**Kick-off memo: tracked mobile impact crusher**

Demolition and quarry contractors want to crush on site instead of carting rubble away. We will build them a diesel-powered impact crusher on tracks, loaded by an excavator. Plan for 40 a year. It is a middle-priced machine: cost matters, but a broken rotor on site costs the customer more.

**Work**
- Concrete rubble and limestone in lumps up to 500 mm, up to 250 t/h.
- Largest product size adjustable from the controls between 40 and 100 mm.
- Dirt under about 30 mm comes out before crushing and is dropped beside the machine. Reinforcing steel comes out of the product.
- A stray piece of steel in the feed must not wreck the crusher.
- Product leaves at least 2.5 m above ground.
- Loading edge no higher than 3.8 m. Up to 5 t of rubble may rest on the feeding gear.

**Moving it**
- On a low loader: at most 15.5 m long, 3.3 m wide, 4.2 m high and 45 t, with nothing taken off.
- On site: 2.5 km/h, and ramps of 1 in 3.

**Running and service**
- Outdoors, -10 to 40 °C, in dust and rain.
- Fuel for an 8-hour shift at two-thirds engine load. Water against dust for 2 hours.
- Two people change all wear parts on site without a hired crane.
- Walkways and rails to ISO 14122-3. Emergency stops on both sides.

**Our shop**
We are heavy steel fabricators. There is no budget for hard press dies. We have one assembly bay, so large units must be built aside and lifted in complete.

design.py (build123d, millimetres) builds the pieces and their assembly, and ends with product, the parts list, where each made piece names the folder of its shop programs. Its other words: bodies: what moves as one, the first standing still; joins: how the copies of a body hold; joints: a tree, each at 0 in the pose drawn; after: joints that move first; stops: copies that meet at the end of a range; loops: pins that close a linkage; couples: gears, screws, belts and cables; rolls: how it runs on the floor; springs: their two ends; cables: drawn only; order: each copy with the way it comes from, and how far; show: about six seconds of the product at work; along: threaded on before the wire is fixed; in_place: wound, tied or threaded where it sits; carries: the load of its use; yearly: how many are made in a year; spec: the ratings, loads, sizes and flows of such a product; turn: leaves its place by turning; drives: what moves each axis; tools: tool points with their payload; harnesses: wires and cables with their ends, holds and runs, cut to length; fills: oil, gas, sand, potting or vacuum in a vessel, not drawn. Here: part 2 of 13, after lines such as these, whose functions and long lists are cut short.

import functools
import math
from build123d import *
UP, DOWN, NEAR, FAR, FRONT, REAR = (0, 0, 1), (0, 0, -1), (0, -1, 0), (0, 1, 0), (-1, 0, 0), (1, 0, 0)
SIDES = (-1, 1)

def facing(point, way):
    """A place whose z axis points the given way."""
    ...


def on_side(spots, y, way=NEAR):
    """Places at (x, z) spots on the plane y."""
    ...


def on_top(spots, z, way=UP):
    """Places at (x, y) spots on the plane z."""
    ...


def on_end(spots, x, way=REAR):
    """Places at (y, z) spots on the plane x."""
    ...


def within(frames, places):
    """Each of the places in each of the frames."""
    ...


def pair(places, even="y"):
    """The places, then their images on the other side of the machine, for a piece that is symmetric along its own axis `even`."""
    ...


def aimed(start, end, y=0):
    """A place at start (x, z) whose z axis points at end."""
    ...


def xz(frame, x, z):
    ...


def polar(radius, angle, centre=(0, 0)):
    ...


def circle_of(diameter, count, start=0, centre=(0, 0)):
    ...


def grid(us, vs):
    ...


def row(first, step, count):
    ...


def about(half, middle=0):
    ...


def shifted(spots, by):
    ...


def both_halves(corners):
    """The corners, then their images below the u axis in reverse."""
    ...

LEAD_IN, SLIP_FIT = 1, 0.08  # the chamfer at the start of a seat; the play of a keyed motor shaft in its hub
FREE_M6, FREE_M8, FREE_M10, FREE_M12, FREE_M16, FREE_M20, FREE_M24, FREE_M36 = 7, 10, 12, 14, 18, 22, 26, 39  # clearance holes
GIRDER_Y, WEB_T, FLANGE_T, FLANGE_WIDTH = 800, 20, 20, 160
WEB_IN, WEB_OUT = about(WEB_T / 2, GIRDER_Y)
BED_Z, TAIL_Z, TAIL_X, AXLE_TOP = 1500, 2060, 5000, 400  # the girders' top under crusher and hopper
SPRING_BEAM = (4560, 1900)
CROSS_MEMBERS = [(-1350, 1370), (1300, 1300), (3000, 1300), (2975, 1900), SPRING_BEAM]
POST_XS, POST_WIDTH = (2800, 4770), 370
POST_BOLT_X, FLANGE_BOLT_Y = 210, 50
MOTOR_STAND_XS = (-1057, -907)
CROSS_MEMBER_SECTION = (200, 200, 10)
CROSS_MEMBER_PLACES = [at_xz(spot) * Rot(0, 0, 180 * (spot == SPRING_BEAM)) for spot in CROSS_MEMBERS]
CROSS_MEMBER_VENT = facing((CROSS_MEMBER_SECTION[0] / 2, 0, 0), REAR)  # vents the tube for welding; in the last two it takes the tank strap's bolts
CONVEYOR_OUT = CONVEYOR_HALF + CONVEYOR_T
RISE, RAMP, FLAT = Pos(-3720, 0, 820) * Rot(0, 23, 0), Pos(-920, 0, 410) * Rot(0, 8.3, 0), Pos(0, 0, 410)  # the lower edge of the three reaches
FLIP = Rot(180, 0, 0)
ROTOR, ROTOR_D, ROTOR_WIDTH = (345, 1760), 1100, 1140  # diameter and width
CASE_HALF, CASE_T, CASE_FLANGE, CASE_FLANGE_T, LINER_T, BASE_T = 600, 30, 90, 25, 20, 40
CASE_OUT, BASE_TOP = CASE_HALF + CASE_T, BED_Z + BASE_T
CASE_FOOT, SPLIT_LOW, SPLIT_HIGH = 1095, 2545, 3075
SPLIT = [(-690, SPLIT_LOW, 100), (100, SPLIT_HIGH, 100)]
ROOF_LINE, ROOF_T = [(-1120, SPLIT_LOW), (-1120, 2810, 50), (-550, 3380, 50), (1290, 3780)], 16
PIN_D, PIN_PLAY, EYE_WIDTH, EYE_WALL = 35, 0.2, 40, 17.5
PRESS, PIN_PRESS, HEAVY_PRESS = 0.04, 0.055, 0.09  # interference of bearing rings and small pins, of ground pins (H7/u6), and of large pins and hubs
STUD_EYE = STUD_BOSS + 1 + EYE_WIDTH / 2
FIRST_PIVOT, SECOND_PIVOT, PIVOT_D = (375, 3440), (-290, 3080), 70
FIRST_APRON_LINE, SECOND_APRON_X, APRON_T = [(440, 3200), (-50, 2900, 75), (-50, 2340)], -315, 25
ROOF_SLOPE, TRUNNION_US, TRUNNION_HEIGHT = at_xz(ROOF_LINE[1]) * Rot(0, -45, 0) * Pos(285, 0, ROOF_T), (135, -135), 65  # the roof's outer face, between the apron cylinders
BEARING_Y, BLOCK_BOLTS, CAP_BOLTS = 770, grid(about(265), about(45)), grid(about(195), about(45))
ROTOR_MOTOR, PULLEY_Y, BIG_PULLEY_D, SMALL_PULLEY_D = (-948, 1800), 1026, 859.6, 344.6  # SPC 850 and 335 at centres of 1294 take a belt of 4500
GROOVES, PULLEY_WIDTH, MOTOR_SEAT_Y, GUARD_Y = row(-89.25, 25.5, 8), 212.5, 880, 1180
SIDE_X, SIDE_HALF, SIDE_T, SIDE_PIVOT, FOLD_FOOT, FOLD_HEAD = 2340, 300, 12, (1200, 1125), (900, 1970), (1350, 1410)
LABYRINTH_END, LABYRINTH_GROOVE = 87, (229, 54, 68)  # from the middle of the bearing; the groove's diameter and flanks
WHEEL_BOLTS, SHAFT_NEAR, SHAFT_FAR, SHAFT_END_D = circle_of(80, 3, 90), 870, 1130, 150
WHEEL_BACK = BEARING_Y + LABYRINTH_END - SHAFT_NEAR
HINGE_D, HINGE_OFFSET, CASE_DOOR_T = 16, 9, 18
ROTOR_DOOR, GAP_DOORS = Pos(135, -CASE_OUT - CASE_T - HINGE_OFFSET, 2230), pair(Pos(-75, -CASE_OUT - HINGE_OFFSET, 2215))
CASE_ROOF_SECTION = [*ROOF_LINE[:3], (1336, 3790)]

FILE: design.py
ROOF_RISE = (CASE_ROOF_SECTION[3][1] - ROOF_LINE[2][1]) / (CASE_ROOF_SECTION[3][0] - ROOF_LINE[2][0])
UPPER_FLANGE_SECTION = [(-940, SPLIT_LOW), *SPLIT, (1390, SPLIT_HIGH)]
HINGE_CHEEK_T, HINGE_PLAY, HINGE_RELIEF = 35, 2, (-70, 130, -70, 110)  # the cheek is relieved where it passes the lower case
HINGE_CHEEK_OUTLINE = [(-68, -68, 66), (68, -68, 66), (130, 110), (130, 280), (-35, 280), (-35, 70), (-68, 40)]
UPPER_LINER_OUTLINE, UPPER_LINER_BOLTS = [(470, 3085), (1230, 3085), (1230, 3700), (470, 3540)], [(560, 3250), (905, 3250), (740, 3525), (865, 3525)]
SWING_X, SWING_DROP, SWING_LENGTH, SWING_EYE_D, SWING_EYE_WIDTH, SWING_PIN_D, SWING_LUG_T = 1290, 140, 190, 45, 28, 20, 20  # behind the crane
SWINGS = pair(Pos(SWING_X, -CASE_OUT - CASE_FLANGE / 2, SPLIT_HIGH + CASE_FLANGE_T - SWING_DROP), "x")
SWING_LUG_OUTLINE = [(CASE_FLANGE / 2, -70), (CASE_FLANGE / 2, 60), (-32, 35, 25), (-32, -35, 25)]
SWING_OPEN, SWING_NUT_LOOSE, DOOR_SCREW_OUT = 187, 4 * 360, 24 * 360
SPRAY_BAR_SECTION, SPRAY_BAR_Z, NOZZLE_YS = (30, 30, 4), 130, row(-380, 380, 3)
BROW, CURTAIN_BOLTS = Pos(1260, 0, 3440), grid(row(-480, 320, 4), [0])
SPRAY_BAR_AT, SPRAY_INLET = BROW * Pos(SPRAY_BAR_SECTION[0] / 2, 0, SPRAY_BAR_Z), facing((SPRAY_BAR_SECTION[0] / 2, 540, 0), REAR)
BROW_RELIEF = (45, 250, *about(CASE_HALF + ROOF_T))
BROW_LINE = [(x, ROOF_LINE[2][1] + (x - ROOF_LINE[2][0]) * ROOF_RISE) for x in (1150, BROW.position.X - ROOF_T)] + [xz(BROW, -ROOF_T, -50)]
TRUNNION_D, TRUNNION_RING_HALF, TRUNNION_LENGTH = 50, 75, 40  # the cylinders' own journals, ISO 6022 MT4
TRUNNION_BORE, TRUNNION_CAP_HALF, TRUNNION_CAP_HEIGHT = TRUNNION_D + PIN_PLAY, 235, 100
TRUNNION_BOLTS, TRUNNION_THREAD = grid(row(-195, 195, 3), [0]), 54  # 35 kN each with both cylinders at 200 bar
TRUNNION_LUG_OUTLINE = [(-255, -TRUNNION_HEIGHT), (305, -TRUNNION_HEIGHT), (305, -40), (TRUNNION_CAP_HALF, 0), (-255, 0)]
TRUNNION_LUG_T = 50
TRUNNION_LUGS = within(ROOF_SLOPE, pair(Pos(0, -TRUNNION_RING_HALF - 1 - TRUNNION_LUG_T / 2, TRUNNION_HEIGHT)))
ROOF_BEAM_SECTION = (80, 200, 8)  # they lead the aprons' reaction from the lugs into the case sides
ROOF_BEAMS = [ROOF_SLOPE * Pos(u, 0, -ROOF_T - ROOF_BEAM_SECTION[1] / 2) for u in (0, 265)]
INLET_CURTAIN_OUTLINE = (-570, 570, -1110, 40)  # slabs pass under it: it hangs 100 clear of the feed liner, the chains 200
INLET_CURTAIN_SLOTS = (4, 1800, 1.5, grid(row(-380, 190, 5), [INLET_CURTAIN_OUTLINE[2]]))
INLET_CURTAIN_T = 15
CURTAIN_BAR_OUTLINE = (-570, 570, -30, 30)
CURTAIN_BAR_T, CURTAIN_LEDGE = 20, 90
CURTAIN_WIRE, CURTAIN_LINK, CURTAIN_PITCH, CURTAIN_LINKS, CURTAIN_CHAIN_YS = 22, (160, 76), 118, 8, row(-528, 88, 13)
APRON_FACES = [aimed(FIRST_APRON_LINE[1], FIRST_APRON_LINE[0]) * Pos(0, 0, 300) * Rot(0, 90, 0), Pos(FIRST_APRON_LINE[1][0], 0, 2600) * Rot(0, 90, 0), Pos(SECOND_APRON_X, 0, 2130) * Rot(0, 90, 0)]
APRON_LINERS, APRON_BOLTS = within(APRON_FACES, pair(Pos(0, -286, 0))), on_top(grid(about(150), about(180)), -APRON_T, DOWN)
ARM_T, ARM_Y, LUG_Y = 40, 538, 43.5
FIRST_ARM_LINE = [(-75, 2350), (-75, 2914, 100), xz(APRON_FACES[0], -265, -APRON_T), (450, 3515, 70), (335, 3515, 70), (-200, 2950, 100), (-200, 2600, 60)]
SECOND_APRON_PLATE_OUTLINE = (*about(ROTOR_WIDTH / 2), 1880, 2390)
APRON_BEAM_SECTION = (120, 120, 10)  # it takes a blow beside the middle to the lugs, in bending and torsion
APRON_BEAM_HALF = APRON_BEAM_SECTION[0] / 2
APRON_BEAM = (SECOND_APRON_X - APRON_T - APRON_BEAM_HALF, 2080)
APRON_BEAM_NOTCH = shifted(both_halves([(2 * APRON_BEAM_HALF, APRON_BEAM_HALF), (-APRON_BEAM_HALF, APRON_BEAM_HALF, 2 * APRON_BEAM_SECTION[2])]), APRON_BEAM)
SECOND_APRON_ARM_OUTLINE = [(-340, 1890), (-340, 2700, 100), (-205, 3155, 65), (-375, 3155, 65), (-470, 2600, 200), (-510, 2150, 200), (-510, 1990, 60), (-390, 1890)]
SECOND_APRON_ARM_BORE = 60
SECOND_APRON_LUG_OUTLINE = [(60, -310), (60, 180), (-50, 50, 50), (-110, -50, 50), (-110, -210, 60), (10, -310)]
LONG_PIVOT_BOSS_D, LONG_PIVOT_BOSS_LENGTH = 90, 188
APRON_STOP_AT, HORN_FACE = aimed(FIRST_PIVOT, SECOND_PIVOT) * Pos(0, 0, math.dist(FIRST_PIVOT, SECOND_PIVOT)), LONG_PIVOT_BOSS_D / 2
HORN_LINE = [(125, 45, 30), (HORN_FACE, 45, 0), (HORN_FACE, -75, 25), (-138, -75, 20)]  # it lands on the second apron's boss with the first gap at 126, and bears the cylinder's full push
FIRST_APRON_ARM_OUTLINE = [*FIRST_ARM_LINE[:5], *((*xz(APRON_STOP_AT, u, v), radius) for u, v, radius in HORN_LINE), *FIRST_ARM_LINE[5:]]
APRON_LINER_OUTLINE = [(-250, 0), (250, 0), (248, 70, 8), (120, 70, 20), (85, 55, 20), (50, 70, 20), (-50, 70, 20), (-85, 55, 20), (-120, 70, 20), (-248, 70, 8)]
APRON_LINER_LENGTH = 566
APRON_LINER_ENDS = [(-APRON_LINER_LENGTH / 2, 0), (APRON_LINER_LENGTH / 2, 0), (APRON_LINER_LENGTH / 2 - 2, 75), (2 - APRON_LINER_LENGTH / 2, 75)]
APRON_CYLINDER, OPENER = "hydraulic trunnion cylinder 80/45 x 260, long rod, 200 bar", "hydraulic cylinder 80/45 x 260, 742 closed, with stop tube and holding valve, 200 bar"  # the openers' stroke ends at 50 degrees, 12 short of the walkway
PIVOT_COVER_OUTLINE = (-65, 65, -65, 65, 8)
PIVOT_COVER_T = 15
STAND_BOLTS, ROTOR_MOTOR_BOLTS = grid(MOTOR_STAND_XS, about(FLANGE_BOLT_Y)), circle_of(250, 4, 45)  # ISO 3019-2 flange 200
MOTOR_IN, MOTOR_OUT = 48, 55  # the motor's travel: paths of 4406 to fit the belt, to 4608 to take it up
MOTOR_TRAVEL, MOTOR_MIDWAY = MOTOR_IN + MOTOR_OUT, (MOTOR_IN - MOTOR_OUT) / 2
MOTOR_FOOT_OUTLINE = (ROTOR_MOTOR[0] - 184, ROTOR_MOTOR[0] + 120, *about(FLANGE_WIDTH / 2))
TENSION_AT, TENSION_LUG_OUTLINE, TENSION_LUG_T = Pos(-755, MOTOR_SEAT_Y + 8, BED_Z + 70), [(-128, -70), (-8, -70), (22, -30), (22, 28, 10), (-40, 28, 10)], 20  # its screw pushes the motor away from the rotor
MOTOR_FOOT_SLOTS = (MOTOR_TRAVEL + FREE_M20, FREE_M20, 10, shifted(STAND_BOLTS, (-MOTOR_MIDWAY, 0)))
MOTOR_FOOT_T = 25
MOTOR_PLATE_OUTLINE = [(-175, -300), (120, -300), (120, -180), (140, -140), (140, 140, 50), (-140, 140, 50)]
MOTOR_PLATE_BORE, MOTOR_PLATE_T = 200, 30
PISTON_MOTOR, ROTOR_MOTOR_AT = "hydraulic axial piston motor 250 cm3, 350 bar, 1250 N m, 190 kW, with speed sensor and overhung load adaptor for 25 kN, shaft 80", facing((ROTOR_MOTOR[0], MOTOR_SEAT_Y, ROTOR_MOTOR[1]), NEAR)
GUARD_DEPTH = 265
ADAPTOR_SHAFT_D, ADAPTOR_LENGTH, KEY_80 = 80, 200, (22, 5.4)  # the adaptor's own roller bearings take the belt's 14 kN, at 41 MPa in its shaft
ROTOR_MOTOR_LENGTH = ADAPTOR_LENGTH + 340
GUARD_ROTOR_HOLE, GUARD_MOTOR_HOLE = 272, ADAPTOR_SHAFT_D + 12
MOTOR_PULLEY_KEYWAY_OUTLINE = (0, ADAPTOR_SHAFT_D / 2 + KEY_80[1], *about(KEY_80[0] / 2))
MOTOR_PULLEY_BORE = ADAPTOR_SHAFT_D - SLIP_FIT - PIN_PRESS
PULLEY_RIM_BORE = 770
ROTOR_PULLEY_OUTLINE = [*grid((0, 130), [PULLEY_Y - SHAFT_FAR - WHEEL_BACK]), (135, -18, 20), *grid([PULLEY_RIM_BORE / 2 + 1], about(18)), (135, 18, 20),
    (130, PULLEY_Y - BEARING_Y - LABYRINTH_END), (0, PULLEY_Y - BEARING_Y - LABYRINTH_END)]
PULLEY_WINDOWS, PULLEY_WINDOW_D = circle_of(520, 6), 150
GUARD_LINE = [(-1188, 1600, 40), (100, 1290, 40), (610, 1290, 40), (815, 1495, 40), (815, 2030, 40), (610, 2230, 40), (200, 2230, 40), (-1188, 1985, 40)]
BELT_GUARD_FACE_T = 3
BELT_GUARD_RIM_SECTION = [(GUARD_LINE[0][0], 1799), *GUARD_LINE, (GUARD_LINE[0][0], 1801)]
BELT_GUARD_RIM_T = 3
LONG_RIB_FEET, MIDDLE_RIB_X, SHORT_RIB_X, INLET_RIB_LINE, PANEL_LIFTING_RIB = [(70, 1900), (1000, 1940)], 965, 270, [(1120, 3741), (1235, 3365)], (390, 2640)
DOOR_HANDLES = [ROTOR_DOOR * facing((300, -CASE_DOOR_T / 2, 0), NEAR), *pair(GAP_DOORS[0] * facing((-150, -CASE_DOOR_T / 2, -40), NEAR))]
CYLINDER_PIN_LENGTH, SECOND_ARM_Y = 70, 390

# ---------------------------------------------------------------- Sizes: side conveyor and water tank
SMALL_DRUM_D, SMALL_DRUM_WALL, SIDE_DRUM_LENGTH, SMALL_FLANGE_BOLTS = 220, 6, 564, grid(about(51), about(51))
SIDE_BELT_T, SIDE_BELT_WIDTH, SIDE_DRUM_PITCH = 8, 500, 1840
SIDE_BOOM_Y = FOLD_HEAD[0]  # folded upright on the far side; let down, its tail swings 200 under the cross belt
CROSS_DRUM_SPOTS, BOOM_DRUM_SPOTS = grid(row(-830, SIDE_DRUM_PITCH, 2), [1270]), grid([SIDE_BOOM_Y], row(925, SIDE_DRUM_PITCH, 2))
CROSS_BELT_TOP, SIDE_SKIRT_GAP = CROSS_DRUM_SPOTS[0][1] + SMALL_DRUM_D / 2 + SIDE_BELT_T, 3
SIDE_DRUMS = on_end(CROSS_DRUM_SPOTS + BOOM_DRUM_SPOTS, SIDE_X)
MAGNET, MAGNET_HALF, MAGNET_DRUM_LENGTH, MAGNET_DRUM_SPOTS = RISE * Pos(-1300, 0, 765), 440, 844, [(-700, -30), (1150, -30)]
MAGNET_DRUMS = within(MAGNET, on_end(MAGNET_DRUM_SPOTS, 0))
SMALL_DRUM_ENDS = [drum * turn * Pos(0, 0, length / 2) for drum, length in zip(SIDE_DRUMS + MAGNET_DRUMS, 4 * [SIDE_DRUM_LENGTH] + 2 * [MAGNET_DRUM_LENGTH]) for turn in (FLIP, Pos())]
SMALL_STUBS, SMALL_HUBS, SMALL_SEAT = [end for k, end in enumerate(SMALL_DRUM_ENDS) if k % 4 < 3], SMALL_DRUM_ENDS[3::4], Pos(0, 0, 30)
SPIGOT_HOLE, DRUM_SLOT, SAE_A_BOLTS, SAE_A_FLANGE_T = 82.6, 33, grid([0], about(53.2)), 18  # SAE J744 A, two bolts
SMALL_TAKE_UP, TAKE_UP_SLOT = 25, 68  # 1.4% of the centres; the slot clears the stub's shoulder by 4
BELT_MOTORS = [hub * SMALL_SEAT * Rot(0, 0, turn) for hub, turn in zip(SMALL_HUBS, (180, 0, -90))]
SMALL_TAKE_UPS = [end * SMALL_SEAT * Rot(0, 0, turn) for end, turn in zip((end for k, end in enumerate(SMALL_DRUM_ENDS) if k % 4 < 2), (0, 0, -90, 90, 0, 0))]
SMALL_BEARINGS, SMALL_BEARING_BOLTS = within(SMALL_DRUM_ENDS[2::4], SMALL_SEAT), SMALL_FLANGE_BOLTS[::3]  # at a driven drum the same unit sets the tracking
SIDE_CONVEYOR_PLATE_OUTLINE = [(-997, 1130), (950, 1130), (1110, 1175, 20), (1110, 1430, 60), (-700, 1430), (-740, 1400), (-997, 1400, 15)]
FOLD_CHEEK_OUTLINE, FOLD_CHEEK_T, FOLD_PLAY = [(700, 1130), (890, 1130), (890, 1060, 15), (1255, 1070, 50), (1255, 1195, 50), (700, 1195)], 25, 1
FOLD_CHEEK_XS, FOLD_RELIEF = about(SIDE_HALF + SIDE_T + FOLD_CHEEK_T / 2, SIDE_X), [(870, 1040), (1280, 1040), (1280, 1220), (1115, 1220), (1115, 1170), (950, 1125), (870, 1125)]
MESH_GUARD_SECTION = [(-405, 85), (-405, 0), (405, 0), (405, 85)]
MESH_GUARD_T, MESH_GUARD_LENGTH = 3, 276
MESH_LID_AT, MESH_BOLTS = Pos(SIDE_X, -1000, 1400), grid(about(SIDE_HALF + SIDE_T / 2), [40])
MESH_LID_HALF, MESH_LID_DEPTH, MESH_RELIEF = 396, 250, 9
MESH, MESH_SPOTS = [(-28, 0), (0, -6), (28, 0), (0, 6)], grid(row(-240, 70, 9), row(-80, 20, 8)) + grid(row(-205, 70, 8), row(-70, 20, 7))  # too narrow for a finger to reach the belt
FOLD_LUG_OUTLINE = [(-90, -200), (55, -60, 50), (55, 70, 50), (-90, 70)]
FOLD_LUG_T = 25
CHUTE_HALF = 600
CHUTE_SIDE_OUTLINE = [(1620, 2480), (1970, 2410), (2940, 2335), (2940, 2270), (2560, 1740), (2100, 1740), (1620, 1900)]
CHUTE_SIDE_T, CHUTE_SLING_HOLE, CHUTE_SLING_D = 6, (1650, 2440), 20
CHUTE_FRONT_SECTION = [(1620, 2315), (2130, 1730), (2130, CROSS_BELT_TOP + SIDE_SKIRT_GAP)]  # 49 degrees
CHUTE_FRONT_T = 5
CHUTE_BACK_SECTION = [(2930, 2335), (2930, 2285), (2550, 1745), (2550, CROSS_BELT_TOP + SIDE_SKIRT_GAP)]
CHUTE_SKIRT = (CHUTE_HALF, 825, CROSS_BELT_TOP + SIDE_SKIRT_GAP, 1550)
CHUTE_BACK_T = 5
CHUTE_STAY_SECTION = (200, 100, 6)
CHUTE_APRON_OUTLINE = [(-330, 0), (-215, 0), (-215, -44), (215, -44), (215, 0), (330, 0), (215, 305), (-235, 305)]
BOOM_TOP, BOOM_BOTTOM = SIDE_BOOM_Y - 203, SIDE_BOOM_Y + 136
BOOT_LINE, BOOT_END, BOOT_T = [(BOOM_TOP, 1000), (1227, 1000), (1227, 840, 6), (1296, 771, 6), (1404, 771, 6), (BOOM_BOTTOM, 853, 6)], 1500, 3
BOOT_BOLTS = grid(about(SIDE_HALF + SIDE_T / 2, SIDE_X), [1400])
EDGE_THREAD = 18  # mesh guard and boot are screwed to the edges of the side plates
SIDE_BOOM_PLATE_OUTLINE = [*((y, z, 10) if bend else (y, z) for y, z, *bend in BOOT_LINE), (BOOM_BOTTOM, 2895, 60), (1240, 2895, 50), (BOOM_TOP, BOOM_DRUM_SPOTS[1][1])]
BOOM_SKIRT_SECTION = [(0, BOOM_TOP), (0, BOOM_TOP + 25), (85, SIDE_BOOM_Y - SMALL_DRUM_D / 2 - SIDE_BELT_T - SIDE_SKIRT_GAP)]
BOOM_SKIRT_ZS = (BOOT_LINE[0][1], BOOM_DRUM_SPOTS[1][1])
SIDE_BOOM_PLATE_SLOTS = (120, 300, 55, grid([SIDE_BOOM_Y], (1750, 2190)))
SIDE_BOOM_TIE_SECTION = (120, 120, 6)  # the lower one backs the cylinder's stud: 100 MPa at 200 bar
BED_T, BED_LIP, BED_LENGTH, BED_SHIFT = 4, 50, 1680, 35  # the carrying strands slide on these beds, which end 5 from the head drums and close their nips
CROSS_BED_AT = Pos(SIDE_X, CROSS_DRUM_SPOTS[0][0] + SIDE_DRUM_PITCH / 2, CROSS_DRUM_SPOTS[0][1] + SMALL_DRUM_D / 2)
BOOM_BED_AT = facing((SIDE_X, SIDE_BOOM_Y - SMALL_DRUM_D / 2, (BOOM_DRUM_SPOTS[0][1] + BOOM_DRUM_SPOTS[1][1]) / 2), NEAR)
UCT208 = "take-up bearing in a frame with tension screw and clamp collar, shaft 40, travel 25"
SMALL_MOTOR = "hydraulic orbital motor 160 cm3, 300 N m, shaft 32"
FOLDER = "hydraulic cylinder 63/35 x 395 with holding valve, 200 bar"
FOLD_PLANE = Pos(SIDE_X + SIDE_HALF + SIDE_T + STUD_EYE, 0, 0) * Rot(0, 0, 90)
TANK_TILT, CRADLE_Y, TANK_BOLT_US = 5, 500, (200, 750)
TANK = Pos(3150, 0, 905) * Rot(0, -TANK_TILT, 0)
WATER_BOLTS = on_top(grid(TANK_BOLT_US, about(CRADLE_Y)), 0, DOWN)
WATER_TANK_SHOULDER, WATER_TANK_HALF, WATER_TANK_EDGE = (80, 900), 600, 45
WATER_TANK_OUTLINE = [(0, 0, 130), (910, 0, 130), (1035, 450, 200), (*polar(900, -TANK_TILT, WATER_TANK_SHOULDER), 160), (*WATER_TANK_SHOULDER, 130)]
WATER_RIB_OUTLINE, WATER_RIB_WIDTH, WATER_RIB_YS = [(900, 130), (960, 130), (1050, 450, 200), (1012, 680), (900, 680)], 50, row(-360, 180, 5)
WATER_DRAIN, WATER_DRAIN_D = (500, 110), 130
WATER_SIDE_RIB, WATER_SIDE_RIB_PROUD = (120, 920, 560, 600, 19), 6
WATER_TANK_T, WATER_FILLER, WATER_FILLER_D, WATER_CAP_D = 8, (640, -360, 825), 130, 105
WATER_NECKS = [Pos(WATER_FILLER) * Pos(0, 0, 45), *on_side([WATER_DRAIN], -WATER_TANK_HALF - 12)]
WATER_OUTLET = facing((150, WATER_TANK_HALF + 40, 70), FAR)
TANK_CRADLE_SECTION = [(3060, 1200), (3060, 1080), xz(TANK, 20, 0), xz(TANK, 1020, 0), (4166, 1400), (4520, 1680), (4520, 1800)]
TANK_CRADLE_T, TANK_CRADLE_LENGTH = 15, 100
TANK_STRAP_XS, TANK_TOP = (CROSS_MEMBERS[3][0] + CROSS_MEMBER_SECTION[0] / 2, SPRING_BEAM[0] - CROSS_MEMBER_SECTION[0] / 2), xz(TANK, *WATER_TANK_SHOULDER)[1]
TANK_STRAP_SECTION = [(TANK_STRAP_XS[0], SPRING_BEAM[1] + 50), *grid(TANK_STRAP_XS, [TANK_TOP]), (TANK_STRAP_XS[1], SPRING_BEAM[1] + 50)]
TANK_STRAP_BOLTS = within(CROSS_MEMBER_PLACES[3:], CROSS_MEMBER_VENT * Pos(0, 0, TANK_CRADLE_T))
CHUTE_STAYS, CHUTE_APRON_Z, SIDE_BOOM_TIE_ZS = [(2280, 1950)], 1435, (FOLD_HEAD[1], 2490)

# ---------------------------------------------------------------- Sizes: feeder
FEEDER_SLOPE = 3.6
FEEDER, FEEDER_LENGTH, PAN_LENGTH, FEEDER_HALF, FEEDER_WALL, FEEDER_T, FEEDER_FLANGE = Pos(5170, 0, 2365) * Rot(0, FEEDER_SLOPE, 0), 3520, 2160, 520, 350, 12, 80
FEEDER_OUT, FLOOR_T, STROKE = FEEDER_HALF + FEEDER_T, 16, 9
SPRING_D, SPRING_WIRE, SPRING_COILS, SPRING_FREE, SPRING_LENGTH = 170, 25, 5, 255, 245  # 260 N/mm; a full hopper presses the rear ones to 199, at 430 MPa
SEAT_FLOOR, SEAT_POCKET, SEAT_POCKET_D = 12.5, 22.5, SPRING_D + 4  # each end of a spring stands in a pocket
FRONT_SPRING_SPOTS, REAR_SPRING_SPOTS, REAR_SPRING_Z = grid(row(-200, 200, 3), [0]), grid([0], (*about(430), *about(200))), SPRING_BEAM[1] + 100
SEAT_PAIR = [Pos(0, 0, SEAT_FLOOR), Pos(0, 0, SEAT_FLOOR + SPRING_LENGTH) * FLIP]
FRONT_SPRING_SEATS, REAR_SPRING_SEATS = within(pair(Pos(2200, -GIRDER_Y, TAIL_Z)), SEAT_PAIR), within(Pos(SPRING_BEAM[0], 0, REAR_SPRING_Z), SEAT_PAIR)
SPRINGS = within(FRONT_SPRING_SEATS[::2], on_top(FRONT_SPRING_SPOTS, 0)) + within(REAR_SPRING_SEATS[0], on_top(REAR_SPRING_SPOTS, 0))
VIBRATOR_U = -1810
VIBRATOR, VIBRATOR_HALF, CHEEK_T, MOUNT_T = FEEDER * Pos(VIBRATOR_U, 0, 0), 390, 50, 25
VIBRATOR_OUT, VIBRATOR_SPOTS, VIBRATOR_BEARING = VIBRATOR_HALF + CHEEK_T, [(150, -250), (-150, -250)], (80, 140, 33)
VIBRATOR_SEATS = within(VIBRATOR, on_side(VIBRATOR_SPOTS, -VIBRATOR_OUT))
VIBRATOR_SHAFTS = within(within(VIBRATOR, on_side(VIBRATOR_SPOTS, 0)), Rot(0, 0, -45))
VIBRATOR_BOLT_US = row(-280, 140, 6)
PAN_PLUGS, PAN_PLUG_D = grid(row(-2090, 400, 6), row(-420, 280, 4)), 40  # the liner is plug-welded to the floor through these holes
GRIZZLIES, GRIZZLY_BEARER_US, GRIZZLY_BOLT_YS = [Pos(-PAN_LENGTH, 0, -12), Pos(-2850, 0, -85)], (-85, -632), about(367.5)
FEEDER_CROSS_BAR_AT = FEEDER * GRIZZLIES[1] * Pos(-289, 0, 0)  # a fifth bearer: it and the second tie the spring brackets of both sides together
GRIZZLY_BOLTS, GRIZZLY_SOCKET_D, GRIZZLY_SOCKET_DEPTH = grid(GRIZZLY_BEARER_US, GRIZZLY_BOLT_YS), 36, 16  # the heads lie 6 below the deck
GEAR_MODULE, GEAR_TEETH, GEAR_WIDTH, GEAR_BACKLASH, GEAR_KEY = 6, 50, 50, 0.3, (20, 12, 7.5, 46)
GEAR_COVER_BOLTS = [(x, z - 250) for x, z in grid(about(300), about(145))]
FEEDER_SIDE_OUTLINE = [(0, 0), (0, FEEDER_WALL), (-FEEDER_LENGTH, FEEDER_WALL), (-FEEDER_LENGTH, -150), (-2300, -150), (-2170, -80), (-2170, 0)]
FEEDER_FLANGE_HOLES = [(VIBRATOR_U + u, 0) for u in VIBRATOR_BOLT_US]
GRIZZLY_BEARER_OUTLINE = (-30, 30, -FEEDER_HALF, FEEDER_HALF)
GRIZZLY_BEARER_T = 60
SPRING_BRACKET_FOOT, SPRING_BRACKET_HEEL, SPRING_BRACKET_ARCH = [(-710, 2330), (-880, 2330), (-880, 2380)], -145, 40  # the arch clears the chute
SPRING_BRACKET_T = 25
FRONT_SPRING_SEAT_OUTLINE = (-305, 305, -100, 100, 15)
SEAT_CLAMP_HOLES = grid(about(100), about(80))  # it is screwed to the mill's plate by these
SPRING_BRACKET_WEB_OUTLINE = (-162.5, 162.5, 0, 120)
SPRING_BRACKET_WEB_T = 16
REAR_SPRING_CHEEK_OUTLINE = [xz(FEEDER, -1240, 0), (4460, 2270), (4660, 2270), xz(FEEDER, -350, 0)]
REAR_SPRING_CHEEK_T, REAR_SPRING_WEB_T = 20, 16
REAR_SPRING_SEAT_OUTLINE = (-100, 100, -FEEDER_OUT, FEEDER_OUT, 15)
PAN_LINER_OUTLINE = (-PAN_LENGTH, -15, *about(FEEDER_HALF - 15))
PAN_LINER_T = 12
GRIZZLY_LENGTH, GRIZZLY_T, GRIZZLY_SLOT_YS = 765, 40, row(-420, 105, 9)  # the second one reaches over the feed plate
VIBRATOR_MOUNT_OUTLINE = (-345, 550, *about(FEEDER_OUT + FEEDER_FLANGE))
VIBRATOR_MOUNT_CUTOUT = (-300, 300, -380, 380, 30)
VIBRATOR_GASKET_OUTLINE, VIBRATOR_GASKET_T, GASKET_RECESS = (-330, 330, -410, 410, 40), 15, 10  # the feeder's floor is the lid of the oil bath; closed-cell nitrile sponge, squeezed by 5, follows its unevenness
VIBRATOR_SEAT_D, VIBRATOR_SEAT_DEPTH, VIBRATOR_SHOULDER_D = VIBRATOR_BEARING[1] - PRESS, 42, 128
OIL_PLUGS, BREATHER, OIL_PASSAGE, OIL_PASSAGE_D = [(10, -385), (10, -340)], (10, -95), (0, -372), 40  # drain and level
VIBRATOR_CHEEK_OUTLINE = [(-335, -MOUNT_T), (-335, -430, 40), (470, -430, 60), (540, -150, 60), (540, -MOUNT_T)]
VIBRATOR_SUMP_SECTION = [(-310, -MOUNT_T), (-310, -405, 150), (310, -405, 150), (310, -MOUNT_T)]
VIBRATOR_SUMP_T = 10
VIBRATOR_GUSSET_OUTLINE = [(0, 0), (-160, 0), (-160, -15), (-15, -110), (0, -110)]
VIBRATOR_GUSSET_T = 16
WEIGHT_BOLTS, WEIGHT_SPOT_D, VIBRATOR_SHAFT_D, GEAR_BORE, GEAR_Y = on_end(grid([0], about(120)), -43, FRONT), 44, 96, 70, -475
VIBRATOR_JOURNAL_D, VIBRATOR_SHOULDER_Y, VIBRATOR_SHAFT_END = VIBRATOR_BEARING[0] + PRESS / 2, VIBRATOR_OUT - VIBRATOR_SEAT_DEPTH, 430
VIBRATOR_SHAFT_SEATS = [(GEAR_BORE + HEAVY_PRESS, GEAR_Y + GEAR_WIDTH / 2), (VIBRATOR_JOURNAL_D, -VIBRATOR_SHOULDER_Y), (VIBRATOR_SHAFT_D, VIBRATOR_SHOULDER_Y), (VIBRATOR_JOURNAL_D, VIBRATOR_SHAFT_END)]
SOCKET_D, SOCKET_DEPTH = 32, 50
CHIP_ROOM = 12  # under the keyway in the socket
BEARING_22216 = "two-row barrel roller bearing for vibrating screens 80 x 140 x 33, 236 kN"
VIBRATOR_BEARINGS = within(VIBRATOR_SHAFTS, [Pos(0, 0, y) for y in about(VIBRATOR_SHOULDER_Y + VIBRATOR_BEARING[2] / 2)])
ECCENTRIC_WEIGHT_CUTOUT = (-150, 10, -150, 150)
ECCENTRIC_WEIGHT_D, ECCENTRIC_WEIGHT_LENGTH = 280, 400
GEAR_PHASE, GEAR_ROOT_FILLET = 90 / GEAR_TEETH, 0.1
GEAR_KEYWAY_OUTLINE = (0, GEAR_BORE / 2 + 4.9, *about(GEAR_KEY[0] / 2), 0.6)  # DIN 6885, with its corner radius
GEAR_COVER_OUTLINE = (-335, 335, -430, -70, 40)
GEAR_COVER_DOME_OUTLINE = (-320, 320, -420, -80, 169)
GEAR_COVER_ROOM_OUTLINE = (-312, 312, -412, -88, 161)
GEAR_COVER_T, GEAR_COVER_DOME_LENGTH, GEAR_COVER_ROOM_DEPTH = 12, 80, 72
VIBRATOR_CAP_D, VIBRATOR_CAP_T = 240, 20
FEEDER_MOTOR = "hydraulic gear motor 80 cm3, 200 N m, shaft 32"
FEEDER_MOTOR_D, FEEDER_MOTOR_LENGTH, END_COVER_FLATS, END_COVER_T = 170, 250, 172, 14
FEEDER_BAY, FEEDER_STRINGER_W = FEEDER_WALL - 2 * FLOOR_T + FEEDER_T, 210  # two ribs a side lie along the wall, above the vibrator
FEEDER_RIB_US = (-3420, *about(FEEDER_BAY / 2, -1760), -1290, -850)
FEEDER_RIB_SNIPE = 25  # clears the weld or the bend in the corner
FEEDER_RIBS = [*pair([Pos(u, -FEEDER_OUT - FEEDER_FLANGE / 2, 0) for u in FEEDER_RIB_US], "x"),
               *(Pos(FEEDER_T + FEEDER_FLANGE / 2, y, 0) * Rot(0, 0, 90) for y in row(-450, 300, 4)),
               *pair([Pos(u - FEEDER_T / 2 + FLOOR_T, -FEEDER_OUT - FEEDER_FLANGE / 2, FEEDER_STRINGER_W) * Rot(0, -90, 0) for u in FEEDER_RIB_US[1:3]], "x")]
SPRING_BRACKET_XS, SPRING_WEB_Y, REAR_SPRING_CHEEK_Y, VIBRATOR_GUSSET_US = (2030, 2380), GIRDER_Y + 20, 500, row(-210, 140, 6)

# ---------------------------------------------------------------- Sizes: hopper
HOPPER_PITCH, WING_SLOPE, HOPPER_T, THROAT_HALF = 2.5, 38, 12, 500
HOPPER = Pos(2650, 0, 2935) * Rot(0, HOPPER_PITCH, 0)
WING = HOPPER * Pos(0, -THROAT_HALF, 0) * Rot(180 - WING_SLOPE, 0, 0)  # x along the machine, y up the slope, z out of the hopper
THROAT_END, BACK_LENGTH = 2590, 520
WING_LINE = [(-950, 0), (THROAT_END, 0), (THROAT_END + polar(BACK_LENGTH, WING_SLOPE)[0], BACK_LENGTH), (2690, 1010), (-20, 765), (-900, 500)]
HIPS = [HOPPER * Location(Plane((THROAT_END, s * THROAT_HALF, 0), UP, (-1, s, 0))) for s in SIDES]
BACK, BACK_HALF = HOPPER * Pos(THROAT_END, 0, 0) * Rot(0, 90 - WING_SLOPE, 0), THROAT_HALF + polar(BACK_LENGTH, WING_SLOPE)[0]

WING_RIB, WING_RIB_VS, HOPPER_RIM = 120, (140, 480), 70
LOWER_RIBS, UPPER_RIBS = (pair(WING * Pos(u, v, HOPPER_T + WING_RIB / 2), "z") for u, v in zip((150, 330), WING_RIB_VS))
BACK_RIB_AT = BACK * Pos(HOPPER_T + WING_RIB / 2, 0, WING_RIB_VS[0])
POST_IN, POST_OUT, POST_KNEE, POST_FOOT_T, POST_REACH = 660, 900, 2560, 30, (672, 865)
POST_BOLTS = grid(about(POST_BOLT_X), about(FLANGE_BOLT_Y))
POST_FEET = pair([Pos(x, -GIRDER_Y, TAIL_Z) for x in POST_XS], "x")
UPPER_WING_RIB_LENGTH = 2560
LIP_T, LIP_LAP, LIP_DROP, SIDE_LIP, BACK_LIP = 10, 120, 190, (25, 3440), (115, 936)  # overhang and length
WING_RIMS = pair(WING * Pos(0, 0, HOPPER_T + HOPPER_RIM / 2), "z")
BACK_RIM_AT = BACK * Pos(HOPPER_T + HOPPER_RIM / 2, 0, BACK_LENGTH - HOPPER_RIM / 2)
RIB_CAP_OUTLINE = (*about(WING_RIB / 2 - 2), *about(WING_RIB / 2 - 2), 10)
RIB_CAP_T = 6
POST_SIDE_XS = [x + d for x in POST_XS for d in about((POST_WIDTH - HOPPER_T) / 2)]
POST_DOUBLER_OUTLINE = [(-165, 0), (165, 0), (165, 190), (0, 50, 30), (-165, 190)]
POST_DOUBLER_T = 6
POST_EAR_D, POST_EAR_BORE, POST_EAR_DROP, POST_EAR_OUT = 80, 36, 130, 25
POST_FOOT_OUTLINE = (-240, 240, -115, 150, 10)

# ---------------------------------------------------------------- Sizes: power unit
DECK_FRONT, DECK_REAR, DECK_HALF, DECK_T, HOUSING_TOP, PANEL_T = -3500, -1190, 1490, 12, 2430, 3
DECK_BEAM_SECTION = (100, 180, 6)
DECK_Z = BED_Z + DECK_BEAM_SECTION[1] + DECK_T
FOOT_T, EAR_T = 8, 3  # feet and ears of the bought units that are screwed to deck, roof and cabinets
HOUSING_FRONT, DOOR_FRONT, DOOR_HINGE_X, BULKHEAD_X, SHOULDER_R, ROOF_HALF, HOUSING_ROOF_T = -3610, -3430, -2440, -2105, 70, 1400, 8
ENGINE_AT, ENGINE_MOUNT_YS, ENGINE_RAIL_BOLTS = Pos(-2950, 0, DECK_Z), about(520), grid(about(330), [0])
ENGINE_RAIL_OUTLINE, ENGINE_RAIL_T, ENGINE_MOUNT_T = (-370, 370, -50, 50, 10), 25, 25
ENGINE_RAILS = [ENGINE_AT * Pos(0, y, 0) for y in ENGINE_MOUNT_YS]
RADIATOR_AT, RADIATOR_FOOT_T, RADIATOR_BOLTS = ENGINE_AT * Pos(0, 1180, 0), 20, grid((-420, 420), [140]) + grid((-520, 760), [-230])
PUMP_AT, PUMP_BOLTS = facing((0, -700, 350), NEAR), circle_of(530.2, 12, 15)  # SAE J617 No. 1
TANK_FRONT, TANK_IN, TANK_T, TANK_BOLT_XS = -2095, 850, 4, about(300)
TANK_LENGTH = DECK_REAR - TANK_FRONT
TANKS = pair(Pos((TANK_FRONT + DECK_REAR) / 2, 0, 0), "x")
TANK_BOLTS = grid(TANK_BOLT_XS, [35 - TANK_IN])
SILL_REACH, SILL_BOLT_YS = 235, (-1320, 500)
SILL_XS = (HOUSING_FRONT + PANEL_T + SILL_REACH, BULKHEAD_X - PANEL_T - SILL_REACH)
HOOD_AT, HOOD_SIZE, HOOD_R, HOOD_T = Pos(-2840, 0, HOUSING_TOP), (1260, 1800, 400), 140, 2
HOOD_BOLTS = grid(row(-450, 450, 3), about(918))
INTAKE, INTAKE_BOLTS, EXHAUST = (-2400, -500), grid([0], (-130, 530)), (-3150, 560)
NECK_SLIT, NECK_EAR, NECK_HEIGHT = 3, 6, 28  # the pre-cleaner's slit neck is drawn shut on the stack
NECK_BOLT = facing((80, -NECK_SLIT / 2 - NECK_EAR, 14), NEAR)
WALKWAY_Z, WALKWAY_FEET = 2530, grid((-2000, -1400), about(980))
MAST, MAST_BOLTS, LAMP, LAMP_BOLTS = (-2190, 1010), grid(about(45), [78]), (-3560, -1000), grid([0], about(35))
DECK_EDGE_SECTION = (100, 200, 5)
DECK_SKIRT_SECTION = [(70, 1480), (0, 1480), (0, 1290), (50, 1220), (150, 1220)]
DECK_SKIRT_T = 5
DECK_PLATE_CUTOUT = (-1950, -1350, -600, 600, 60)
HOUSING_FRONT_SECTION = [(DOOR_FRONT - 5, -DECK_HALF), (HOUSING_FRONT, -DECK_HALF, 100), (HOUSING_FRONT, DECK_HALF, 100), (DOOR_FRONT - 5, DECK_HALF)]
HOUSING_ROOF_OUTLINE = [(HOUSING_FRONT, -DECK_HALF, 100), (DOOR_FRONT - 5, -DECK_HALF), (DOOR_FRONT - 5, -ROOF_HALF), (BULKHEAD_X, -ROOF_HALF), (BULKHEAD_X, ROOF_HALF),
    (DOOR_FRONT - 5, ROOF_HALF), (DOOR_FRONT - 5, DECK_HALF), (HOUSING_FRONT, DECK_HALF, 100)]
HOUSING_ROOF_CUTOUT = (-3400, -2560, -820, 820, 60)
SHOULDER = [(-DECK_HALF, DECK_Z + 6), (-DECK_HALF, HOUSING_TOP, SHOULDER_R), (-ROOF_HALF, HOUSING_TOP)]
GRILLE_HALF = (BULKHEAD_X - DOOR_HINGE_X - HINGE_OFFSET) / 2
GRILLE_SPOTS, GRILLE_SLOT = grid(row(-40, 40, 3), row(1778, 56, 10)), (30, 49, 4)
HOUSING_BULKHEAD_HOLES = grid((-640, -400, 400), (1850, 2200))  # for hoses and cables
HOUSING_BULKHEAD_BORE = 160
SILL_T = 6
FRONT_SILL_OUTLINE, SILL_CABLE_CUTOUT = (-SILL_REACH, 25, -1380, 860), (-100, 50, -1060, -920, 20)
DOOR_STOP_OUTLINE = (-40, 25, -280, 280)
ENGINE_DOORS, PADDLE, PADDLE_SIZE = pair(Pos(DOOR_HINGE_X, PANEL_T / 2 - DECK_HALF, 2030)), (-3235, 2025), (180, 140)
PADDLES, PADDLE_LATCH = pair(on_side([PADDLE], -DECK_HALF)), "weld-in recessed paddle slam latch 180 x 140 with sprung bolt"
LATCH_TIP, LATCH_NOSE, LATCH_TAIL, LATCH_TRAVEL = -180, -160, (-120, -110), 15  # the bolt reaches 10 behind the door stop
LATCH_WIDTH, LATCH_TAIL_WIDTH, LATCH_FACE, LATCH_T, LATCH_PLAY = 24, 32, -7, 14, 0.1
HOOD_VENTS, HOOD_VENT = grid(row(-420, 84, 10), (222, 312)), (62, 60, 12)
HOOD_FOOT_R = 4 * HOOD_T
ENGINE_HOOD_OUTLINE = (*about(HOOD_SIZE[0] / 2 + 12), *about(HOOD_SIZE[1] / 2 + 35), HOOD_R)
ENGINE_HOOD_STACK_D = 125
TANK_LINE = [(-DECK_HALF, DECK_Z + 8), (-DECK_HALF, HOUSING_TOP, SHOULDER_R), (-TANK_IN, HOUSING_TOP, 12), (-TANK_IN, DECK_Z + 8)]
FILLER_Y, FILLER_D = 1260, 80
TANK_BOTTOM_OUTLINE = (*about(TANK_LENGTH / 2), -DECK_HALF, 65 - TANK_IN)
TANK_BOTTOM_T = 8
WALKWAY_BOSS_D = 50
TANK_PORT_D, TANK_PORTS = 130, on_side([(0, 1800), (0, 2280)], -TANK_IN, FAR)  # outlet and return
FUEL_OUTLET, FUEL_RETURN, OIL_OUTLET, OIL_RETURN = within(TANKS, TANK_PORTS)
TANK_DRAIN, DRAIN_HOLE_D = (0, -1100), 50
SIGHT_GLASS_PORT, SIGHT_GLASS_D = facing((300, -TANK_IN, 2300), FAR), 60  # at the level of a full tank
TANK_BAFFLE_X, TANK_BAFFLE_OUTLINE = 170, (TANK_T - DECK_HALF, -TANK_IN - TANK_T, DECK_Z + TANK_BOTTOM_T, 2200, 90)  # oil passes at its corners
WATER_PUMP_AT, WATER_PUMP_BOLTS = Pos(-2020, 0, DECK_Z), grid([0], about(125))
STARTER, ALTERNATOR, TURBO, FUEL_FILTER = (300, 250), (270, 620), (240, 880), (290, -150)  # on the engine
PUMP_PORT_FACE = 175
CYLINDER_YS, FAN_Z, FAN_D, FAN_BLADES = row(-450, 180, 6), 365, 680, 7
CORE_HALF, CORE_FIN_ZS, CORE_XS = 110, row(50, 30, 22), [(-630, -330), (-315, 400), (415, 815)]  # charge air, coolant and oil side by side, 0.92 m2
RADIATOR_OUTLINE = (-652, 837, 0, 725)  # it fills the bay from front wall to bulkhead and from deck to roof, so that no hot air gets back round it
SHROUD_PLAN, SHROUD_TOP, SHROUD_RING = [(-640, -CORE_HALF), (-360, -280), (360, -280), (825, -CORE_HALF)], 720, (FAN_D + 24, -280, -380)
COOLER_PORTS, COOLER_PORT_Y = {"air in": (-400, 640), "air out": (-500, 500), "water in": (345, 650), "water out": (345, 90), "oil in": (560, 130), "oil out": (560, 520)}, -300
AIR_SLOT = (210, 34, 8)  # 0.45 m2 of inlet in the far door and roof, 0.7 m2 of outlet in the front wall and hood
DOOR_AIR_SLOTS = [(x, z) for x, z in grid(row(-3275, 225, 4), row(1745, 42, 15)) if x > -3000 or abs(z - PADDLE[1]) > 100]
FRONT_AIR_SLOTS, ROOF_AIR_SLOT, ROOF_AIR_SLOTS = grid(row(-1230, 225, 6), row(1800, 42, 13)), (100, 70, 8), grid(row(-3360, 115, 11), [1340])
DECK_BEAM_XS, PRE_CLEANER_Z = (DECK_FRONT + DECK_BEAM_SECTION[0] / 2, -2780, -2060, DECK_REAR - DECK_BEAM_SECTION[0] / 2), 2840

# ---------------------------------------------------------------- Sizes: stairs, rails and control box
RAIL_D, RAIL_WALL, RAIL_BEND, RAIL_Y, STAIR_RAIL_Y = 34, 3, 70, 1090, 1450
RAIL = (RAIL_D, RAIL_WALL, RAIL_BEND)
STAIR_RAIL = (RAIL_D, 5, RAIL_BEND)
CABINET_FRONT, CABINET_REAR, CABINET_BACK, STAIR_FOOT, CABINET_TOP, DOOR_TOP, TREAD_T = -1185, -190, 900, 1230, 1915, 1835, 4
JAMB, CABINET_FLOOR_T, CABINET_TOP_T = 22, 8, 8
OUTRIGGER_XS, OUTRIGGER_BOLT_YS = (-1080, -260, 540), (-1330, -1230)
PLATFORM_REAR, PLATFORM_Y, PLATFORM_Z = 594, 1410, 1580
VALVE_AT, VALVE_BOLTS, VALVE_COVER_Y = Pos(-720, -1020, CABINET_TOP), [*grid([-360], about(55)), (-40, 55), (200, -55)], 1150
VALVE_BODY, VALVE_INLET, VALVE_INLET_X = (-430, 248, -80, 80, 8), (-430, -320, -80, 80, 8), -375  # sections of 42, of 50 for the tracks, and one of 90 for the rotor
VALVE_PORT_XS, MOTOR_HOSE_D, CYLINDER_HOSE_D, CHAIN_D = [*row(-299, 42, 6), -43, 7, *row(53, 42, 3), 203], 25, 18, 16
SUCTION_HOSE_D, RETURN_HOSE_D, MAIN_HOSE_D, TRAVEL_HOSE_D, PILOT_HOSE_D = 116, 76, 50, 30, 14  # the first three have bores of 102, 63 and 32
AIR_HOSE_D, COOLANT_HOSE_D, FUEL_HOSE_D, WATER_HOSE_D = 80, 56, 18, 20
VALVE_COVER_LINE = [(-1180, CABINET_TOP), (-1180, 2250, 9), (-1020, 2250, 6), (-970, 2340, 30), (-450, 2340, 30), (-450, CABINET_TOP)]
WALKWAY_SECTION = [(-2100, -55), (-2100, 0), (-1300, 0), (-1300, -55)]
WALKWAY_T, WALKWAY_LENGTH, PLATFORM_T = 8, 2240, 8  # thick enough for the rails that stand on them
RAIL_POST_X, NEAR_RAIL_X, FAR_RAIL_X, NEAR_RAIL_Z, FAR_RAIL_Z, NEAR_KNEE_Z, FAR_KNEE_Z = -2045, -1365, -1620, 3350, 3125, 2920, 2770
NEAR_WALKWAY_RAIL_PATH = [(NEAR_RAIL_X, 0, WALKWAY_Z), (NEAR_RAIL_X, 0, NEAR_RAIL_Z), (-2205, 0, NEAR_RAIL_Z), (-2140, 0, 3170), (-2140, 0, 2680), (-2085, 0, 2590), (-2085, 0, WALKWAY_Z)]
FAR_WALKWAY_RAIL_PATH = [(RAIL_POST_X, 0, WALKWAY_Z), (RAIL_POST_X, 0, FAR_RAIL_Z), (FAR_RAIL_X, 0, FAR_RAIL_Z), (FAR_RAIL_X, 0, WALKWAY_Z)]
OUTRIGGER_SECTION = (80, 80, 12.5)
OUTRIGGER_LENGTH = 590
BATTERIES, BATTERY_BOLTS = [Pos(x, -1190, STAIR_FOOT + CABINET_FLOOR_T) for x in (-850, -520)], grid(about(135), [0])
CABINET_JAMB_OUTLINE = (0, JAMB - PANEL_T, STAIR_FOOT + CABINET_FLOOR_T, CABINET_TOP - CABINET_TOP_T)
CABINET_JAMB_T = 16
CABINET_EAVE = 20
CABINET_TOP_SECTION = [(-DECK_HALF - CABINET_EAVE, DOOR_TOP + 5), (-DECK_HALF - CABINET_EAVE, CABINET_TOP, CABINET_EAVE), (-CABINET_BACK, CABINET_TOP)]
PLATFORM_SECTION = [(-CABINET_BACK, PLATFORM_Z), (-PLATFORM_Y, PLATFORM_Z), (-PLATFORM_Y, STAIR_FOOT), (-1190, STAIR_FOOT)]
PLATFORM_RELIEF, PLATFORM_SEAM = 26, 1  # its end is folded down, and the corner welded
TOE_STEP_SECTION = [(0, 0), (-80, 0), (-80, -55)]
TOE_STEP_LENGTH = 380
VALVE_COVER_LENGTH = 250
TOP_STEP_OUTLINE = (-42, 70, -1480, -CABINET_BACK, 10)
TOP_STEP_T = 12
STAIR_RAIL_PATH = [(-1135, 0, 2262), (-1135, 0, 3135), (-590, 0, 3135), (-35, 0, 2440), (-35, 0, 1490), (CABINET_REAR, 0, 1490)]
STAIR_KNEE_RAIL_START = (-1130, 0, 2655)
STAIR_KNEE_RAIL_D, STAIR_KNEE_RAIL_BORE, STAIR_KNEE_RAIL_LENGTH = 27, 21, 922
PLATFORM_RAIL_PATH = [(0, -1375, 0), (0, -1375, 870), (0, -960, 870), (0, -960, 0)]
CRANE, CRANE_POST, CRANE_SEAT = (1140, -1150), 200, 2425
BOX_AT, BOX_HALF, BOX_DEPTH, BOX_HEIGHT = Pos(1125, CRANE[1] - CRANE_POST / 2, 1500), 150, 170, 720
BOX_BOLTS, STOP_BOLTS = grid(about(55, CRANE[0] - 1125), (80, 640)), grid([-85], about(45, 130))
CABINET_DOORS = [Pos(x, PANEL_T / 2 - DECK_HALF, (STAIR_FOOT + DOOR_TOP) / 2) for x in (CABINET_FRONT + JAMB + HINGE_OFFSET, CABINET_REAR - JAMB - HINGE_OFFSET)]
BOX_RETURN, BOX_GASKET_T, BOX_GASKET_WIDTH, BOX_DOOR_GAP = 30, 10, 12, (HINGE_D - PANEL_T) / 2  # the door lies on a sponge gasket that runs all round the opening
BOX_DOOR = BOX_AT * Pos(HINGE_D / 2 - BOX_HALF, -HINGE_D / 2 - BOX_DEPTH, BOX_HEIGHT / 2)
LEAF_HINGE_ZS, HINGE_ROOM, LEAF_GAP = about(200), 146, 2
DOOR_HINGE_PINS = [door * Pos(0, 0, z) * Rot(0, 0, turn) for door, turn in zip([*ENGINE_DOORS, *CABINET_DOORS, BOX_DOOR], (0, 0, 180, 0, 180)) for z in LEAF_HINGE_ZS]
LEAF_WIDTH, LEAF_HALF, LOCK_D, CABINET_LOCK, BOX_LOCK = 465, (DOOR_TOP - STAIR_FOOT) / 2, 22, (-410, 0), (215, -200)
CONTROL_BOX_DOOR_OUTLINE = (HINGE_OFFSET, 2 * BOX_HALF - 15, *about(BOX_HEIGHT / 2), 4)
LOCKS, LOCK_LENGTH = [door * facing((x, -PANEL_T / 2, z), NEAR) for door, (x, z) in ((CABINET_DOORS[1], CABINET_LOCK), (BOX_DOOR, BOX_LOCK))], 28
LOCK_PLAY, LOCK_HUB_D, CAM_GRIP, CAM_REACH, CAM_WIDTH, CAM_T = 0.3, 30, 22.3, 62, 36, 5  # the cam reaches 15 behind its post; its thread sets the grip
LEAF_STOP_AT = CABINET_DOORS[0] * Pos(LEAF_WIDTH, PANEL_T, 0)  # the right leaf holds the left one by it
LOCK_POSTS = [Pos((CABINET_FRONT + CABINET_REAR - JAMB + PANEL_T) / 2, 2 * PANEL_T - DECK_HALF, 0),
              BOX_AT * Pos(BOX_HALF - BOX_RETURN, PANEL_T - BOX_DEPTH, BOX_RETURN - CABINET_JAMB_OUTLINE[2])]
STOP_STATION_BOLTS = grid([0], about(45))
STOP_STATIONS = [BOX_AT * facing((BOX_HALF, -85, 130), REAR), facing((1100, WEB_OUT, 1300), FAR)]
EXTINGUISHER_AT, EXTINGUISHER_BOLTS = Pos(CRANE[0] + CRANE_POST / 2, CRANE[1], 1350), grid([40], (80, 280))
MARKERS, MARKER_STUD = [(1655, 1610), (2975, 1700)], 24
HOSE_CLAMP_US, HOSE_CLAMP_W, HOSE_CLAMP_SIZE, HOSE_PITCH = (-4220, -3775, -3300, -2750), 45, (30, 80, 48), 36  # DIN 3015-3
HOSE_CLAMPS = [RISE * facing((u, -CONVEYOR_OUT, HOSE_CLAMP_W), NEAR) for u in HOSE_CLAMP_US]
HOSE_Y = CONVEYOR_OUT + HOSE_CLAMP_SIZE[2] / 2
HEAD_HOSE_WAY = [(-4485, 720, 280), (-4410, HOSE_Y, 200), (-4370, HOSE_Y, 80), *((u + du, HOSE_Y, HOSE_CLAMP_W) for u in HOSE_CLAMP_US for du in about(40)),
                 (-2300, 705, 60), (-1930, 745, 130)]  # along the rise
BOOM_HOSE_WAY = [(-5200, -725, 1660), (-4100, -745, 1275), (-3800, -725, 1275), (-3450, -725, 1400), (-2000, -720, 1400), (-1700, -520, 1500), (-1550, -520, 1900), (-1100, -760, 2030)]
FEEDER_HOSE_WAY = [(3760, -670, 2000), (3450, -700, 1770), (1900, -700, 1770), (1450, -690, 1440), (-800, -690, 1440), (-980, -680, 1600), (-980, -720, 1950)]
OPENER_HOSE_WAYS = [[(-860, -790, 2760), (-835, -810, 2580), (-850, -820, 2300)], [(-860, 790, 2760), (-835, 810, 2580), (-960, 690, 2200), (-960, -690, 2050)]]
CHAIN_WAY, CHAIN_ZS = [(-1356, -1105, 0), (-1250, -1270, -25), (-1144, -1435, 0)], (2700, 2980)
WINCH_HOSE_WAY = [(1075, -1335, 3063), (1035, -1300, 3170), (955, -1250, 3020), (960, -1250, 2890), (1090, -1250, 2850), (1210, -1250, 2780), (1245, -1245, 2560)]
TOE_STEP, TOP_STEP, PLATFORM_RAIL_X = (90, 1320), (-1110, 2250), 560
STEP_GUSSET_X, STEP_GUSSET_Y, STEP_GUSSET_DEPTH = -75, VALVE_COVER_Y + PANEL_T, TOP_STEP[1] - CABINET_TOP  # the front edge is folded down under the rail's post
STEP_GUSSET_TAPER = [(TOP_STEP_OUTLINE[2], -50), (TOP_STEP_OUTLINE[2], -STEP_GUSSET_DEPTH), (-1230, -STEP_GUSSET_DEPTH)]
RAIL_FOOT_AT, RAIL_FOOT_OUTLINE, RAIL_FOOT_T = Pos(STAIR_RAIL_PATH[3][0], -STAIR_RAIL_Y, PLATFORM_Z), (-50, 50, 0, 130, 10), 16  # ties the rail's lower leg to the platform

# ---------------------------------------------------------------- Sizes: magnet
HOOP_D, HOOP_WALL, HOOP_TOP, HOOP_FEET, HOOP_FOOT_T = 76, 5, 2700, [(-5320, 1610), (-3690, 1240)], 15
HOOP_BOLTS, HOOP_TIES = grid([0], about(60)), [(-4930, HOOP_TOP), (-3690, 2090)]
MAGNET_LUGS, MAGNET_LUG_Y, MAGNET_BOLTS = [(-520, 120), (520, 120)], 520, grid(about(330), [-30])
MAGNET_HOOKS = [xz(MAGNET, *lug) for lug in MAGNET_LUGS]
MAGNET_GUARD_LINE = [(-600, 173), (-850, 173, 40), (-950, 60, 40), (-950, -170)]
MAGNET_BEAM_OUTLINE = (-830, 1280, -125, 170, 20)
V_GUIDE, V_GROOVE = [(0, 6.5), (8, 3.75)], [(0, 8.5), (9.5, 5.25)]  # depth and half width: a K13 strip inside the belt keeps it on the sloping drums
